We need an oil adsorber for the helium compressors that feed our cryopumps: a sealed canister of activated carbon, the last cleaning stage before the gas leaves. Oil that gets past the separator freezes in the pump's expander, and carbon dust would be just as bad. Fitters swap the whole unit at about 20,000 hours, and our process people want at least 2.3 litres of carbon for that. Plan on 3,000 a year. It ships charged with helium at 17 bar, ports capped, and must hold its gas whenever a line is off.

It runs at 23 bar, 4.5 g/s and 5 to 40 °C, and may lose 20 kPa at most. Design for 28 bar, with wall stress under two thirds of yield. One person lifts it, so keep it under 8 kg. It stands on four evenly spaced M8 bolts on a 172.5 mm circle. Older floors have M6 on circles from 170 to 175 mm. The bay is 250 mm square and 410 mm high, with the circle's centre 110 mm from the back and left walls. The dirty line comes from the front, the clean one leaves to the right, and one bolt sits 33° forward of that right-hand line. Let the fitter turn the unit 4° either way.

Both lines are flexible and end in the female half of a 1/2 in self-sealing helium coupling. It has a 1-20 UNEF nut and a fixed stem that enters an 11 mm opening and pushes our valve back 4.5 mm. It seals on a flat ring, 22 mm across, in the end of our half. We have the usual shop for pressure and vacuum equipment, with machining, welding, painting and leak testing, and suppliers for castings, forgings, pressings, tube, plastics, rubber and plating.

The designer's answer:

## What the gas and the bay ask for

At 23 bar and 40 °C helium weighs about 3.5 kg/m³, so 4.5 g/s is 1.27 l/s. At 28 bar a vessel about 146 mm across is pushed apart by 47 kN (2.8 MPa × π/4 × 146.4²). Leak-tightness and that load rule the vessel.

The floor bolts limit its width. An 18 mm wide socket must pass straight down to each bolt, so the vessel may be no wider than about 154 mm (172.5 − 18).

## Choices for the vessel and its ports

| Choice | Taken | Also weighed | Why it loses |
|---|---|---|---|
| Width | 146 × 3 mm tube | 168 mm tube | its wall comes within 2.3 mm of the bolt centres |
| | | 127 × 3 mm tube | 2.3 litres needs a 200 mm bed and about 400 mm of height, with no carbon to spare |
| Closing | welded for good | flanged lid on M8 bolts | the flange is about 180 mm across and covers the floor bolts |
| Ends | domed, 3 mm | flat plate | needs 8.5 mm (70 × √(1.24 × 2.8 / 237)); 1.1 kg each, against 1.0 kg for a dome that also forms the gas chamber |
| Flow | upward | downward | caught oil would drip into the carbon |
| Bed kept tight by | pressed glass wool | coil spring and sliding plate | a sliding plate needs a gap at its edge, where gas slips by |
| Port | welded adapter, coupling screwed on later | one welded body | its rubber would have to go in before welding and drying |

So the inlet is low at the front, 43 mm above the floor, and the outlet is high at the right, at 326.5 mm.

## A shell and two equal caps at 28 bar

The tube sees 67 MPa of hoop stress (2.8 × 143 / 6). The caps have a 146 mm crown radius and a 19 mm knuckle. Bending raises the stress to an estimated 190 MPa at the knuckle and 205 MPa at the lap seam. P355 allows 237 MPa, two thirds of 355, which is why soft drawing steel is out.

Each cap slides 20 mm over the tube and is closed by one fillet on its rim. With a 2.7 mm throat, the fillet carries the 47 kN at 38 MPa (47,000 / (π × 146 × 2.7)). The lap needs no matched edges, and the welding fixture can set the height.

## Packing that stays tight

From below: a perforated plate, glass wool, 167 mm of carbon, two glass felts, a 100 mesh screen and a second plate. The carbon fills 2.58 litres (π × 70² × 167.4). Gas rises through it at 0.083 m/s.

The wool gathers oil mist into drops, which fall back into the lower dome. Pressed from 50 to 25 mm, it is also the spring that follows the bed as it settles, by an estimated 3 to 5 mm. The pellets are 4 mm and the plates' holes 3.2 mm.

The closing weld is made with the packing inside, so the felt lies 20 mm below the weld's toe. That gap takes up 0.31 litres that could have held carbon.

## Ports that shut themselves

A brass poppet closes on a 60° cone. Its bonded rubber bead is squeezed 0.2 mm, then brass stops on steel. Gas pressure helps to hold it shut.

While the vessel is evacuated, air presses the other way with 13.4 N (0.101 MPa on a 13 mm circle). The spring gives about 17 N shut (3.17 N/mm × 5.5 mm) and 33 N open. The poppet can travel 5 mm, so the hose's 4.5 mm never drives it onto its stop. At 4.5 mm about 73 mm² is open past the cone, and the guide behind it leaves about 75 mm² free beside the spring's end.

The flat gasket is 2 mm thick in a 1.7 mm groove, so hose or dust cap squeezes it 15%. With the dust cap on, it is a second seal in front of the poppet.

## Pieces, materials and processes at 3,000 a year

| Piece | Material | Process | What it asks of the shape |
|---|---|---|---|
| Shell | pressure vessel steel P355 | sawn from tube, ends turned | a stock size |
| End cap (2) | pressure vessel steel P355 | deep drawn, trimmed, pierced | one tool for both ends, generous knuckle |
| Base | structural steel S355, 2 mm | laser-cut disc, pressed, pierced | open slopes, inside bends of 4 mm or more |
| Perforated plate (2) | steel DC01, 1.5 mm | perforated, blanked, rim drawn | holes clear of the bend |
| Felt pad (2) | felt, of glass | die cut | a plain disc |
| Port adapter (2) | stainless steel 304 | turned | thread away from the weld |
| Coupling body (2) | free-cutting steel 11SMnPb30, zinc plated | turned from hexagon bar | seat and bores in one chucking |
| Poppet (2) | brass C360 | turned | cone and stem concentric |
| Poppet seal (2) | rubber CR | moulded on the poppet | mould parts behind the bead |
| Guide (2) | steel DC01 | stamped, collar extruded | webs wider than the sheet is thick |
| Spring (2) | stainless steel 304 | coiled | clear of solid when open |
| Gasket (2) | rubber CR | die cut | a plain ring |
| Dust cap (2) | free-cutting steel 11SMnPb30, zinc plated | turned, knurled | relief at the thread's blind end |

Bought in: carbon pellets, glass wool, screen, O-rings, stem clips and welding filler.

## Heat first, rubber last

1. Weld an adapter into each cap, and the base under one of them.
2. Weld the lower plate and lower cap to the empty shell, so that no packing sees this heat.
3. Load wool, carbon, felts and screen. Press the upper plate down and tack it.
4. Turn the upper cap until its port points right, and weld it. Paint, then dry at 150 °C under vacuum.
5. Clip spring and guide onto each poppet, load them into the coupling bodies, and screw these onto the adapters over their O-rings, with thread locker. Press in the gaskets.
6. Proof test with dry gas, evacuate at 80 °C, charge with helium, leak test, and cap.

## Verdicts against the brief

| Target | Verdict |
|---|---|
| Bay 250 × 250 × 410 mm | met: 219.5 × 219.5 × 368 mm with dust caps; 97.5 mm to back and left, 122 mm to front and right |
| Under 8 kg | met: about 7 kg (shell 2.7, caps 2.0, carbon 1.2, the rest about 1.2) |
| 2.3 litres of carbon | met: 2.58 litres |
| 20,000 hours | to be tested, once the buyer has given the separator's oil carry-over: each ppm by weight brings 0.32 kg in that time (4.5 g/s × 72 million s) |
| Two thirds of yield at 28 bar | to be tested: 67 MPa in the plain wall, but an estimated 205 MPa at the lap seam against 237 |
| Loss of 20 kPa | to be tested: estimated under 14 kPa |
| No carbon dust | to be tested |
| Holds its gas with a line off | to be tested on every unit |
| Hose couplings | met: 1-20 UNEF, 11 mm opening, 5 mm of travel for 4.5 |
| Floor bolts, 4° of turn | M8 met: 25 × 9 mm slots, one of them 33° forward of the outlet, leave 0.29 mm beside the bolt at 4°. M6 on 170 mm not shown: 0.04 mm is left (1.5 − 1.25 − 0.21), less than the tolerances, so the slots must be widened, with washers to suit |
| 5 to 40 °C | met: the rubber serves from about −35 to 100 °C, so it also bears the 80 °C evacuation |

Weak spots that remain:
- The lap seam has the least margin in the vessel; its bending must be calculated in full before release.
- There is no drain, so caught oil stays in the lower dome until the exchange. About 0.35 litres fit below the inlet's bore; if the carry-over can bring more, a drain must be added.
- The wool must keep its spring for the unit's whole life, which only ageing will show; that test comes before the first delivery.
- At 17 bar the gas holds each poppet shut with about 225 N, which the hose's nut must overcome.
- Of the seals, only the flat gaskets can be replaced in service.

design.py (build123d, millimetres) builds the pieces and their assembly, and ends with product, the parts list, where each made piece names the folder of its shop programs.

FILE: design.py
"""Oil adsorber for a cryopump's helium compressor: a welded vessel of activated carbon with two self-sealing ports."""
from math import cos, hypot, radians, sin, tan

from build123d import *


# Vessel
HEIGHT = 368
SHELL_D = 146
WALL = 3
CAP_D = 152.4
CAP_H = 73.5
CROWN_R = 146
KNUCKLE_R = 19
SEAM_L = 6  # the girth weld's leg on the shell; its other leg covers the cap's whole rim
APEX_Z = 1.5  # the lower dome clears the floor
LAP = 20
LAP_PLAY = 1  # on diameter; takes up the drawn cap's scatter and ovality
LAP_D = CAP_D - 2 * WALL - LAP_PLAY  # the shell's ends are turned to this
LAP_LEAD = 2
LEAD_ANGLE = 20  # at the shell's ends and the O-ring's gland, from the axis
WELD_PLAY = 0.4  # on diameter, round the port adapter
BORE = SHELL_D - 2 * WALL
SHELL_Z = APEX_Z + CAP_H - LAP
SHELL_L = HEIGHT - CAP_H + LAP - SHELL_Z
PORT_H = 41.5  # from the apex
PORT_R = 88  # from the vessel's axis to the adapter's shoulder

# Base
BASE_D = 195
BASE_T = 2
BASE_CONE_D = 153
BASE_CONE_ANGLE = 40
BASE_BEND_R = 6
CRADLE_ANGLE = 18  # the dished middle touches the dome where it has this slope
CRADLE_R = CROWN_R * sin(radians(CRADLE_ANGLE))
CRADLE_Z = APEX_Z + CROWN_R * (1 - cos(radians(CRADLE_ANGLE)))
BASE_HOLE_D = 87  # opening for the weld from below
SLOTS = 4
SLOT_PCD = 172.5
SLOT_L = 25
SLOT_W = 9  # takes M8 bolts, or M6 on circles from 170 to 175
SLOT_START = -33

# Packing
WOOL_FREE_H = 50
WOOL_H = WOOL_FREE_H / 2  # pressed to half, the mat is the spring that follows the bed as it settles
PELLET_D = 4  # larger than the plates' holes
PLATE_D = BORE - 2  # at its face, which enters the narrowest stock tube
PLATE_RIM_D = BORE  # the flared rim yields to the tube's bore as it is pushed in, and leaves no gap to weld
PLATE_T = 1.5
PLATE_H = 12  # shallow, so that drawing the rim does not stretch the webs between the holes
PLATE_BEND_R = 3
PERF_D = 3.2
PERF_PITCH = 5.5
PERF_FIELD_D = 118
FELTS = 2
FELT_D = BORE + 2.5  # oversize, to seal at the wall
FELT_T = 5
FELT_PACKED = 4.4
SCREEN_T = 0.25
SCREEN_H = 6  # the upper plate turns the oversize screen's edge up, and wedges it against the shell
HEAT_GAP = 20  # from the closing weld's toe down to the glass felt, which bears 550 C
UPPER_PLATE_Z = HEIGHT - CAP_H - SEAM_L - HEAT_GAP
WOOL_Z = SHELL_Z + PLATE_H
CARBON_Z = WOOL_Z + WOOL_H
SCREEN_Z = UPPER_PLATE_Z - SCREEN_T
CARBON_H = SCREEN_Z - FELTS * FELT_PACKED - CARBON_Z

# Coupling body: male half of a 1/2 in self-sealing helium coupling; z runs outward from its back face
PITCH = 1.27
BODY_D = 25.4  # 1-20 UNEF
BODY_L = 32
BODY_THREAD_L = 12.5
HEX_AF = 28.575  # 1 1/8 in
HEX_L = 5
HEX_CHAMFER_ANGLE = 15
CHAMFER = 0.8
EDGE = 0.3
JOINT_D = 22.225  # 7/8-20 UNEF
JOINT_L = 11.5
JOINT_DEPTH = JOINT_L + 0.3  # the body seats on the adapter's shoulder only
RELIEF_W = 2
RELIEF_DEPTH = 0.15  # beyond the thread's root
GLAND_D = 22.4
GLAND_L = 3.4
GLAND_LEAD = 1.2  # its mouth is wider than the O-ring
GUIDE_SEAT_D = 20
GUIDE_LEAD = 0.5  # leads the guide from the thread's core into its seat
CHAMBER_D = 18
THROAT_D = 11
THROAT_L = 1.8
SEAT_ANGLE = 30  # from the axis

# Seals
CORD = 1.5
JOINT_RING_D = 20
RING_GROOVE_W = 2
JOINT_THREAD_Z = GLAND_LEAD + RING_GROOVE_W
SEAL_ROOT_D = 10
SEAL_LIP_D = 11.5  # ahead of this the poppet's cone stops on the seat, metal on metal
SEAL_D = 13.2
SEAL_L = 2.3
SEAL_SETBACK = 0.4  # keeps the bead out of the metal stop and lets it bulge
SEAL_R = 0.9
FACE_GROOVE_D = 22
FACE_GROOVE_BORE = 12.8
FACE_GROOVE_DEPTH = 1.7
GASKET_D = FACE_GROOVE_D + 0.2  # tight on the groove's outer wall, which backs it against the gas
GASKET_BORE = 16.2
GASKET_T = 2

# Port adapter; z runs outward from its shoulder
NECK_D = 25.4
NECK_Z = CAP_D / 2 - PORT_R
FILLET_H = 3  # the weld round the neck
FILLET_R = 4
ADAPTER_BORE = 15
SPIGOT_D = 17.5  # its hole stays out of the cap's knuckle
SPIGOT_L = 3.5

# Valve
STROKE = 5
GUIDE_D = GUIDE_SEAT_D - 0.2
GUIDE_T = 1.5
GUIDE_BORE = 4.2
COLLAR_H = 1.7
WINDOWS = 3
WINDOW_PCD = 12
WINDOW_W = 3.2
WINDOW_ARC = 60
STEM_D = GUIDE_BORE - 0.15
POPPET_Z = BODY_L - 0.5  # behind the nose, so that the dust cap can't lift it
POPPET_L = 23
POPPET_NOSE_D = THROAT_D - 0.3
POPPET_HEAD_D = 14
POPPET_HEAD_L = 5
POPPET_SHANK_D = 6.8
SPRING_D = 9.5
SPRING_WIRE = 1
SPRING_COILS = 4.5
SPRING_FREE = 19  # its preload keeps an uncoupled port shut while the vessel is evacuated
SPRING_Z = JOINT_L + GUIDE_T
SPRING_L = POPPET_Z - POPPET_HEAD_L - SPRING_Z
POPPET_SHANK_L = SPRING_L - COLLAR_H - STROKE
CHAMBER_Z = SPRING_Z + 0.15  # end play of the guide
CLIP_D = 7  # DIN 6799; it holds poppet, spring and guide together as a cartridge
CLIP_BORE = 3.2
CLIP_MOUTH = 2.7
CLIP_T = 0.6
CLIP_GROOVE_W = CLIP_T + 0.05
CLIP_PLAY = 0.5  # behind the guide, so that the poppet always reaches its seat
CLIP_Z = JOINT_L - CLIP_PLAY - CLIP_T

# Dust cap, 1-20 UNEF inside
DUST_D = 28.6
DUST_L = 14
DUST_DEPTH = 12
KNURL_TEETH = 44
KNURL_ROWS = 7
KNURL_W = 1.9
KNURL_L = 2.9
KNURL_DEPTH = 0.3
KNURL_FLANK = 65

ON_FLOOR = (Align.CENTER, Align.CENTER, Align.MIN)


def seat_z(d):
    """Where the body's valve seat has the diameter d."""
    return BODY_L - THROAT_L - (d - THROAT_D) / 2 / tan(radians(SEAT_ANGLE))


def cone_z(d):
    """Where the poppet's cone has the diameter d."""
    return seat_z(d) - POPPET_Z


def lead_in(length):
    """How far a lead-in of this length changes the radius."""
    return length * tan(radians(LEAD_ANGLE))


SEAL_Z = cone_z(SEAL_LIP_D) - SEAL_L


def dome(inset):
    """The solid torispherical form of an end cap, inset from its outer face; the apex points down."""
    with BuildPart() as form:
        with BuildSketch(Plane.XZ) as half:
            with Locations((0, CROWN_R)):
                Circle(CROWN_R - inset)
            Rectangle(CAP_D / 2 - inset, CAP_H, align=Align.MIN, mode=Mode.INTERSECT)
            fillet(half.vertices().group_by(Axis.X)[-1].sort_by(Axis.Y)[0], KNUCKLE_R - inset)
        revolve()
    return form.part


def make_end_cap():
    outside, inside = dome(0), dome(WALL)
    with BuildPart() as cap:
        add(outside)
        add(inside, mode=Mode.SUBTRACT)
        with BuildSketch(Plane.XZ), Locations((0, PORT_H)):
            Circle((SPIGOT_D + WELD_PLAY) / 2)
        extrude(amount=CAP_D, mode=Mode.SUBTRACT)
    return cap.part


def make_girth_weld():
    """The filler metal that slopes from an end cap's rim to the shell; the origin is the cap's."""
    with BuildPart() as bead:
        with BuildSketch(Plane.XZ):
            Polygon((SHELL_D / 2, CAP_H), (CAP_D / 2, CAP_H), (SHELL_D / 2, CAP_H + SEAM_L), align=None)
        revolve()
    return bead.part


def make_port_weld():
    """The filler metal round an adapter's neck, saddled on the end cap; the origin is the cap's."""
    cap = dome(0)
    with BuildPart() as bead:
        with Locations(Plane.XZ.offset(CAP_D / 2 + FILLET_H - FILLET_R)), Locations((0, PORT_H)):
            Torus(NECK_D / 2, FILLET_R)
            Cylinder(NECK_D / 2, 3 * FILLET_R, mode=Mode.SUBTRACT)
        add(cap, mode=Mode.SUBTRACT)
    return bead.part


def ring(d, bore, height):
    with BuildPart() as piece:
        with BuildSketch():
            Circle(d / 2)
            Circle(bore / 2, mode=Mode.SUBTRACT)
        extrude(amount=height)
    return piece.part


def disc(d, height):
    with BuildPart() as piece:
        Cylinder(d / 2, height, align=ON_FLOOR)
    return piece.part


def make_shell():
    bore, lap, tube = BORE / 2, LAP_D / 2, SHELL_D / 2
    with BuildPart() as shell:
        with BuildSketch(Plane.XZ):
            Polygon((bore, 0), (lap - lead_in(LAP_LEAD), 0), (lap, LAP_LEAD), (lap, LAP), (tube, LAP),
                    (tube, SHELL_L / 2), (bore, SHELL_L / 2), align=None)
        revolve()
        mirror(about=Plane.XY.offset(SHELL_L / 2))
    return shell.part


def base_form(d):
    """The base as pressed, d across and not yet pierced: flat rim, cone, crest and dished middle."""
    cone, dish = tan(radians(BASE_CONE_ANGLE)), tan(radians(CRADLE_ANGLE))
    dish_r = CRADLE_R - (CRADLE_Z - BASE_T / cos(radians(CRADLE_ANGLE))) / dish
    crest_r = (cone * BASE_CONE_D / 2 + dish * dish_r) / (cone + dish)
    with BuildPart() as form:
        with BuildSketch(Plane.XZ):
            with BuildLine():
                FilletPolyline((0, 0), (dish_r, 0), (crest_r, (crest_r - dish_r) * dish), (BASE_CONE_D / 2, 0), (d / 2, 0),
                               radius=BASE_BEND_R)
                offset(amount=BASE_T, side=Side.LEFT)
            make_face()
        revolve()
    return form.part


def make_base():
    form = base_form(BASE_D)
    with BuildPart() as base:
        add(form)
        with BuildSketch():
            Circle(BASE_HOLE_D / 2)
            with PolarLocations(SLOT_PCD / 2, SLOTS, SLOT_START):
                SlotOverall(SLOT_L, SLOT_W, rotation=90)
        extrude(amount=CRADLE_Z, mode=Mode.SUBTRACT)
    return base.part


def perforations():
    """Centres of the plate's holes, in staggered rows."""
    across = round(PERF_FIELD_D / PERF_PITCH)
    steps = range(-across, across)
    grid = [((i + j % 2 / 2) * PERF_PITCH, j * PERF_PITCH * sin(radians(60))) for j in steps for i in steps]
    return [at for at in grid if hypot(*at) <= PERF_FIELD_D / 2]


def pan(inset, face_d=PLATE_D, height=PLATE_H):
    """The solid form of a disc with a flared rim, inset from its outer face."""
    flare = (PLATE_RIM_D - face_d) / 2 / height
    with BuildPart() as form:
        with Locations((0, 0, inset)):
            Cone(face_d / 2 - inset + flare * inset, PLATE_RIM_D / 2 - inset, height - inset, align=ON_FLOOR)
        fillet(form.edges().sort_by(Axis.Z)[0], PLATE_BEND_R + PLATE_T - inset)
    return form.part


def make_perforated_plate():
    outside, inside = pan(0), pan(PLATE_T)
    with BuildPart() as plate:
        add(outside)
        add(inside, mode=Mode.SUBTRACT)
        with Locations(*perforations()):
            Hole(PERF_D / 2)
    return plate.part


def make_glass_wool():
    return disc(BORE, WOOL_H)  # a soft, porous, oversize mat, drawn as packed


def make_carbon_bed():
    return disc(BORE, CARBON_H)  # loose, porous pellets, drawn as the room that they fill


def make_felt_pad():
    return disc(FELT_D, FELT_T)


def make_screen():
    outside, inside = (pan(inset, PLATE_D + 2 * SCREEN_T, SCREEN_H) for inset in (0, SCREEN_T))
    with BuildPart() as screen:  # woven wire, drawn as fitted and without its meshes
        add(outside)
        add(inside, mode=Mode.SUBTRACT)
    return screen.part


def make_port_adapter():
    bore, thread, root, neck, spigot = (d / 2 for d in (ADAPTER_BORE, JOINT_D, JOINT_RING_D, NECK_D, SPIGOT_D))
    with BuildPart() as adapter:
        with BuildSketch(Plane.XZ):
            Polygon((bore, NECK_Z - SPIGOT_L), (spigot, NECK_Z - SPIGOT_L), (spigot, NECK_Z), (neck, NECK_Z), (neck, 0), (thread, 0),
                    (thread, JOINT_L - CHAMFER), (thread - CHAMFER, JOINT_L), (bore, JOINT_L), align=None)
            with Locations((root, GLAND_LEAD)):  # O-ring groove
                Rectangle(neck, RING_GROOVE_W, align=Align.MIN, mode=Mode.SUBTRACT)
        revolve()
    return adapter.part


def make_coupling_body():
    flats, barrel = HEX_AF / 2, BODY_D / 2
    corner = flats / cos(radians(30)) + EDGE
    drop = (corner - flats) * tan(radians(HEX_CHAMFER_ANGLE))
    with BuildPart() as body:
        with BuildSketch():
            RegularPolygon(flats, 6, major_radius=False)
        extrude(amount=BODY_L)
        with BuildSketch(Plane.XZ):  # chamfered hexagon and barrel
            Polygon((0, 0), (flats, 0), (corner, drop), (corner, HEX_L - drop), (flats, HEX_L), (barrel, HEX_L),
                    (barrel, BODY_L - CHAMFER), (barrel - CHAMFER, BODY_L), (0, BODY_L), align=None)
        revolve(mode=Mode.INTERSECT)
        with BuildSketch(Plane.XZ):  # gland, thread, guide seat, chamber, valve seat and throat
            Polygon((0, 0), (GLAND_D / 2 + lead_in(GLAND_LEAD), 0), (GLAND_D / 2, GLAND_LEAD), (GLAND_D / 2, GLAND_L),
                    (JOINT_D / 2, GLAND_L), (JOINT_D / 2, JOINT_DEPTH), (GUIDE_SEAT_D / 2 + GUIDE_LEAD, JOINT_DEPTH),
                    (GUIDE_SEAT_D / 2, JOINT_DEPTH + GUIDE_LEAD), (GUIDE_SEAT_D / 2, CHAMBER_Z),
                    (CHAMBER_D / 2, CHAMBER_Z), (CHAMBER_D / 2, seat_z(CHAMBER_D)),
                    (THROAT_D / 2, BODY_L - THROAT_L), (THROAT_D / 2, BODY_L), (0, BODY_L), align=None)
        revolve(mode=Mode.SUBTRACT)
        with BuildSketch(Plane.XY.offset(JOINT_DEPTH)):  # thread relief
            Circle(JOINT_D / 2 + RELIEF_DEPTH)
        extrude(amount=-RELIEF_W, mode=Mode.SUBTRACT)
        with BuildSketch(Plane.XY.offset(BODY_L)):  # gasket groove
            Circle(FACE_GROOVE_D / 2)
            Circle(FACE_GROOVE_BORE / 2, mode=Mode.SUBTRACT)
        extrude(amount=-FACE_GROOVE_DEPTH, mode=Mode.SUBTRACT)
    return body.part


def make_poppet():
    """The origin is the middle of the nose; the shank's end stops on the guide's collar."""
    nose, head, shank, stem = (d / 2 for d in (POPPET_NOSE_D, POPPET_HEAD_D, POPPET_SHANK_D, STEM_D))
    stop = POPPET_HEAD_L + POPPET_SHANK_L
    with BuildPart() as poppet:
        with BuildSketch(Plane.XZ):
            Polygon((0, -POPPET_L), (stem - EDGE, -POPPET_L), (stem, EDGE - POPPET_L), (stem, -stop), (shank, -stop),
                    (shank, -POPPET_HEAD_L), (head, -POPPET_HEAD_L), (head, cone_z(POPPET_HEAD_D)),
                    (nose, cone_z(POPPET_NOSE_D)), (nose, -EDGE), (nose - EDGE, 0), (0, 0), align=None)
            with Locations((SEAL_ROOT_D / 2, SEAL_Z)):
                Rectangle(head, SEAL_L, align=Align.MIN, mode=Mode.SUBTRACT)
            with Locations((CLIP_BORE / 2, CLIP_Z - POPPET_Z)):
                Rectangle(stem, CLIP_GROOVE_W, align=Align.MIN, mode=Mode.SUBTRACT)
        revolve()
    return poppet.part


def make_poppet_seal():
    """Vulcanised to the floor and both walls of the poppet's groove; the origin is the poppet's."""
    with BuildPart() as seal:
        with BuildSketch(Plane.XZ) as half, Locations((SEAL_ROOT_D / 2, SEAL_Z)):
            Rectangle((SEAL_D - SEAL_ROOT_D) / 2, SEAL_L - SEAL_SETBACK, align=Align.MIN)
            fillet(half.vertices().group_by(Axis.X)[-1].sort_by(Axis.Y)[-1], SEAL_R)
            Rectangle((SEAL_LIP_D - SEAL_ROOT_D) / 2, SEAL_L, align=Align.MIN)
        revolve()
    return seal.part


def make_stem_clip():
    with BuildPart() as clip:
        with BuildSketch():
            Circle(CLIP_D / 2)
            Circle(CLIP_BORE / 2, mode=Mode.SUBTRACT)
            Rectangle(CLIP_D, CLIP_MOUTH, align=(Align.MIN, Align.CENTER), mode=Mode.SUBTRACT)
        extrude(amount=CLIP_T)
    return clip.part


def make_guide():
    with BuildPart() as guide:
        with BuildSketch():
            Circle(GUIDE_D / 2)
            with BuildLine(mode=Mode.PRIVATE):
                middle = CenterArc((0, 0), WINDOW_PCD / 2, -WINDOW_ARC / 2, WINDOW_ARC)
            with PolarLocations(0, WINDOWS):
                SlotArc(middle, WINDOW_W, mode=Mode.SUBTRACT)
        extrude(amount=GUIDE_T)
        Cylinder((GUIDE_BORE + GUIDE_T) / 2, GUIDE_T + COLLAR_H, align=ON_FLOOR)
        Hole(GUIDE_BORE / 2)
    return guide.part


def make_spring():
    return ring(SPRING_D, SPRING_D - 2 * SPRING_WIRE, SPRING_L)


def make_gasket():
    return ring(GASKET_D, GASKET_BORE, GASKET_T)


def make_adapter_o_ring():
    with BuildPart() as seal:
        Torus((JOINT_RING_D + CORD) / 2, CORD / 2)
    return seal.part


def make_dust_cap():
    """The origin is the middle of the mouth."""
    step = (DUST_L - 2 * CHAMFER) / (KNURL_ROWS + 1)
    rows = [Location((0, 0, CHAMFER + n * step), n * 180 / KNURL_TEETH) for n in range(1, KNURL_ROWS + 1)]
    with BuildPart() as diamond:
        with BuildSketch(Plane.YZ.offset(0.02)):  # just outside the cap
            Polygon((KNURL_W / 2, 0), (0, KNURL_L / 2), (-KNURL_W / 2, 0), (0, -KNURL_L / 2), align=None)
        extrude(amount=-KNURL_DEPTH, taper=KNURL_FLANK)
    with BuildPart() as cap:
        Cylinder(DUST_D / 2, DUST_L, align=ON_FLOOR)
        chamfer(cap.edges().sort_by(Axis.Z)[-1], CHAMFER)
        chamfer(cap.edges().sort_by(Axis.Z)[0], EDGE)
        Cylinder(BODY_D / 2, DUST_DEPTH, align=ON_FLOOR, mode=Mode.SUBTRACT)
        with BuildSketch(Plane.XY.offset(DUST_DEPTH)):  # thread relief
            Circle(BODY_D / 2 + RELIEF_DEPTH)
        extrude(amount=-RELIEF_W, mode=Mode.SUBTRACT)
        with Locations(*rows), PolarLocations(DUST_D / 2, KNURL_TEETH):
            add(diamond.part, mode=Mode.SUBTRACT)
    return cap.part


def thread(male, d, start, end):
    return {"male": male, "d": d, "pitch": PITCH, "from": [0, 0, start], "to": [0, 0, end]}


def put(copy, way, travel):
    return {"put": [copy], "from": way, "travel": travel}


if __name__ == "__main__":
    end_cap, plate, felt = make_end_cap(), make_perforated_plate(), make_felt_pad()
    adapter, body, poppet, guide = make_port_adapter(), make_coupling_body(), make_poppet(), make_guide()
    spring, gasket, dust_cap = make_spring(), make_gasket(), make_dust_cap()
    joint_ring, poppet_seal, clip = make_adapter_o_ring(), make_poppet_seal(), make_stem_clip()
    girth_weld, port_weld = make_girth_weld(), make_port_weld()
    ends = [Location((0, 0, APEX_Z)), Location((0, 0, HEIGHT), (180, 0, 90))]
    inlet = Plane((0, -PORT_R, APEX_Z + PORT_H), x_dir=(0, 0, 1), z_dir=(0, -1, 0))
    outlet = Plane((PORT_R, 0, HEIGHT - PORT_H), x_dir=(0, 1, 0), z_dir=(1, 0, 0))
    ports = [inlet.location, outlet.location]

    assembly = Compound(children=[
        Location() * make_base(),  # Base-1
        *[end * end_cap for end in ends],  # End cap
        *[end * girth_weld for end in ends],  # Girth weld
        *[end * port_weld for end in ends],  # Port weld
        Location((0, 0, SHELL_Z)) * make_shell(),  # Shell-1
        Location((0, 0, WOOL_Z), (180, 0, 0)) * plate,  # Perforated plate-1
        Location((0, 0, UPPER_PLATE_Z)) * plate,  # Perforated plate-2
        Location((0, 0, WOOL_Z)) * make_glass_wool(),  # Glass wool-1
        Location((0, 0, CARBON_Z)) * make_carbon_bed(),  # Carbon bed-1
        Location((0, 0, SCREEN_Z - FELT_T - FELT_PACKED)) * felt,  # Felt pad-1
        Location((0, 0, SCREEN_Z - FELT_T)) * felt,  # Felt pad-2
        Location((0, 0, SCREEN_Z)) * make_screen(),  # Screen-1
        *[port * adapter for port in ports],  # Port adapter
        *[port * Pos(Z=GLAND_LEAD + RING_GROOVE_W / 2) * joint_ring for port in ports],  # Adapter O-ring
        *[port * body for port in ports],  # Coupling body
        *[port * Pos(Z=JOINT_L) * guide for port in ports],  # Guide
        *[port * Pos(Z=SPRING_Z) * spring for port in ports],  # Spring
        *[port * Pos(Z=POPPET_Z) * poppet for port in ports],  # Poppet
        *[port * Pos(Z=POPPET_Z) * poppet_seal for port in ports],  # Poppet seal
        *[port * Pos(Z=CLIP_Z) * clip for port in ports],  # Stem clip
        *[port * Pos(Z=BODY_L - FACE_GROOVE_DEPTH) * gasket for port in ports],  # Gasket
        *[port * Pos(Z=BODY_L - DUST_DEPTH) * dust_cap for port in ports],  # Dust cap
    ])

    PAINT, YELLOW_ZINC = "#41423f matte paint", "#b9b184 zinc steel"
    UP, DOWN = [0, 0, 1], [0, 0, -1]
    CAP_OFF = 30 * 360
    sides = [(1, "inlet", inlet), (2, "outlet", outlet)]

    product = {
        "name": "Helium compressor oil adsorber",
        "yearly": 3000,
        "part_of": "cryopump helium compressor",  # stands by itself; in service the compressor's four bolts hold the base
        "pieces": {
            "Base": {"folder": "base", "material": "structural steel S355", "finish": PAINT},
            "End cap": {"folder": "end_cap", "material": "pressure vessel steel P355", "finish": PAINT, "inside": "steel"},
            "Shell": {"folder": "shell", "material": "pressure vessel steel P355", "finish": PAINT, "inside": "steel"},
            "Girth weld": {"bought": "MIG welding wire ER70S-6, as laid", "material": "steel", "finish": PAINT, "grams": 35},
            "Port weld": {"bought": "TIG welding rod ER309L, as laid", "material": "stainless steel", "finish": PAINT, "grams": 9},
            "Perforated plate": {"folder": "perforated_plate", "material": "steel DC01", "finish": "steel"},
            "Glass wool": {"bought": f"glass wool filter mat {FELT_D} x {WOOL_FREE_H}, binder-free, 80 kg/m3",
                           "material": "glass wool", "finish": "#e6dfb8 fibre", "grams": 60},
            "Carbon bed": {"bought": f"activated carbon filter pellets, {PELLET_D} mm, dried, 2.6 litres",
                           "material": "activated carbon", "finish": "black", "grams": 1240},
            "Felt pad": {"folder": "felt_pad", "material": "felt", "finish": "white felt"},  # binder-free E-glass needle felt
            "Screen": {"bought": "wire mesh filter disc 148, 100 mesh", "material": "stainless steel 304", "finish": "stainless steel", "grams": 10},
            "Port adapter": {"folder": "port_adapter", "material": "stainless steel 304", "finish": "#807f7b stainless steel",
                             "threads": [thread(True, JOINT_D, JOINT_THREAD_Z, JOINT_L)]},
            "Adapter O-ring": {"bought": f"ORING {JOINT_RING_D}x{CORD}", "material": "rubber CR"},
            "Coupling body": {"folder": "coupling_body", "material": "free-cutting steel 11SMnPb30", "finish": YELLOW_ZINC,
                              "threads": [thread(False, JOINT_D, GLAND_L, JOINT_DEPTH - RELIEF_W), thread(True, BODY_D, BODY_L - BODY_THREAD_L, BODY_L)]},
            "Guide": {"folder": "guide", "material": "steel DC01", "finish": "steel"},
            "Spring": {"folder": "spring", "material": "stainless steel 304", "finish": "stainless steel"},
            "Poppet": {"folder": "poppet", "material": "brass C360", "finish": "brass"},
            "Poppet seal": {"folder": "poppet_seal", "material": "rubber CR", "finish": "black rubber"},
            "Stem clip": {"bought": f"DIN6799 {CLIP_BORE}", "finish": "stainless steel"},
            "Gasket": {"folder": "gasket", "material": "rubber CR", "finish": "black rubber"},
            "Dust cap": {"folder": "dust_cap", "material": "free-cutting steel 11SMnPb30", "finish": YELLOW_ZINC,
                         "threads": [thread(False, BODY_D, 0, DUST_DEPTH - RELIEF_W)]},
        },
        "bodies": {
            "vessel": ["Base-1"],
            **{f"{side} cap": [f"Dust cap-{n}"] for n, side, _ in sides},
            **{f"{side} poppet": [f"Poppet-{n}", f"Poppet seal-{n}", f"Stem clip-{n}"] for n, side, _ in sides},
        },
        "joins": [
            ["Base-1", "End cap-1", "weld"],  # MIG fillet, from below
            *[[f"End cap-{n}", "Shell-1", "weld"] for n in (1, 2)],  # MIG, a full fillet, gas-tight all round; the rotator sets the height
            *[[f"Port adapter-{n}", f"End cap-{n}", "weld"] for n in (1, 2)],  # TIG with 309L filler, gas-tight all round
            *[[f"{bead}-{n}", f"End cap-{n}", "weld"] for bead in ("Girth weld", "Port weld") for n in (1, 2)],
            ["Perforated plate-1", "Shell-1", "weld"],  # TIG edge weld, all round, so that no gas passes the glass wool by
            ["Perforated plate-2", "Shell-1", "weld"],  # TIG tacks at the top of the rim, while the packing is pressed
            *[[f"Coupling body-{n}", f"Port adapter-{n}", "glue"] for n in (1, 2)],  # thread locker; the thread carries the load
            *[[f"Gasket-{n}", f"Coupling body-{n}", "press"] for n in (1, 2)],  # by its rim
            *[[f"Poppet seal-{n}", f"Poppet-{n}", "overmould"] for n in (1, 2)],  # on bonding primer
        ],
        "joints": [joint for n, side, port in sides for joint in (
            {"name": f"{side} cap", "type": "screw", "on": "vessel", "moves": f"{side} cap", "at": port.origin, "axis": port.z_dir,
             "pitch": PITCH, "range": [0, CAP_OFF], "comes_out": True, "holds_by": [f"Gasket-{n}", f"Dust cap-{n}"]},
            {"name": f"{side} valve", "type": "slide", "on": "vessel", "moves": f"{side} poppet", "at": port.origin, "axis": -port.z_dir,
             "range": [0, STROKE], "after": {f"{side} cap": CAP_OFF}},  # the poppet is also free to turn
        )],
        "stops": [stop for n, side, _ in sides for stop in (
            {"joint": f"{side} valve", "at": 0, "between": [f"Poppet-{n}", f"Coupling body-{n}"]},
            {"joint": f"{side} valve", "at": STROKE, "between": [f"Poppet-{n}", f"Guide-{n}"]},
        )],
        "springs": [{"copy": f"Spring-{n}", "from": ["vessel", port.offset(SPRING_Z).origin],
                     "to": [f"{side} poppet", port.offset(SPRING_Z + SPRING_L).origin]} for n, side, port in sides],
        "order": [
            {"group": "lower head", "steps": [{"put": ["End cap-1"]}, put("Port adapter-1", inlet.z_dir, 40), put("Port weld-1", inlet.z_dir, 40),
                                              put("Base-1", DOWN, 30)]},
            {"group": "upper head", "steps": [{"put": ["End cap-2"]}, put("Port adapter-2", outlet.z_dir, 40), put("Port weld-2", outlet.z_dir, 40)]},
            {"put": ["Shell-1"]},
            put("Perforated plate-1", DOWN, 30),
            put("@lower head", DOWN, 40),
            {"put": ["Girth weld-1"], "in_place": "poured"},  # the filler metal comes to its place molten
            put("Glass wool-1", UP, SHELL_L),
            put("Carbon bed-1", UP, SHELL_L),
            *[put(copy, UP, 40) for copy in ("Felt pad-1", "Felt pad-2", "Screen-1", "Perforated plate-2")],
            put("@upper head", UP, 40),
            {"put": ["Girth weld-2"], "in_place": "poured"},  # the closing weld
            # before any rubber goes on, the vessel is painted, dried at 150 C under vacuum, and cooled under dry nitrogen
            *[step for n, side, port in sides for step in (
                {"group": f"{side} cartridge", "steps": [
                    {"put": [f"Poppet-{n}"]}, put(f"Poppet seal-{n}", port.z_dir, 10),
                    put(f"Spring-{n}", -port.z_dir, 25), put(f"Guide-{n}", -port.z_dir, 10), put(f"Stem clip-{n}", -port.x_dir, 15)]},
                {"group": f"{side} coupling", "steps": [{"put": [f"Coupling body-{n}"]}, put(f"@{side} cartridge", -port.z_dir, 40)]},
                *[put(copy, port.z_dir, 25) for copy in (f"Adapter O-ring-{n}", f"@{side} coupling", f"Gasket-{n}")],
            )],
            # through the couplings it is proof tested, evacuated at 80 C, charged with helium and leak tested
            *[put(f"Dust cap-{n}", port.z_dir, 25) for n, _, port in sides],
        ],
        "show": [
            {"move": {"inlet cap": CAP_OFF, "outlet cap": CAP_OFF}, "seconds": 2},
            {"move": {"inlet valve": STROKE, "outlet valve": STROKE}, "seconds": 1.2},
            {"move": {"inlet valve": 0, "outlet valve": 0}, "seconds": 0.8},
            {"move": {"inlet cap": 0, "outlet cap": 0}, "seconds": 2},
        ],
        "fills": [{"in": "Shell-1", "of": "helium gas", "litres": 4.7}],  # 99.999 %, shipped at 17 bar
        "spec": {  # 28 bar is the design pressure, 23 bar the working pressure; bake_c holds once the seals are on
            "size": [None, None, HEIGHT], "grams": 7000, "bar": 28, "range_c": [5, 40], "bake_c": 80, "meets": ["helium", "compressor oil"],
            "wetted": ["Shell-1", "Glass wool-1", "Carbon bed-1", "Screen-1", *[f"{piece}-{n}" for n in (1, 2) for piece in (
                "End cap", "Perforated plate", "Felt pad", "Port adapter", "Coupling body", "Guide", "Spring", "Poppet",
                "Poppet seal", "Stem clip", "Adapter O-ring", "Gasket")]],
            "mates": [["Base-1", f"PCD {SLOT_PCD}"],
                      *[[f"Coupling body-{n}", "1-20 UNEF", port.offset(BODY_L).origin, port.z_dir] for n, _, port in sides]],
            "loads": [{"in": copy, "bar": 28} for copy in ("Shell-1", "End cap-1", "End cap-2", "Coupling body-1", "Coupling body-2")],
            "flows": [{"of": "helium", "bar": 23, "bore": 8, "in": inlet.offset(BODY_L - EDGE).origin, "out": outlet.offset(BODY_L - EDGE).origin,
                       "open": {"inlet cap": CAP_OFF, "outlet cap": CAP_OFF, "inlet valve": STROKE, "outlet valve": STROKE},
                       "shut": {"inlet cap": CAP_OFF, "outlet cap": CAP_OFF, "inlet valve": 0, "outlet valve": 0}}],
        },
    }
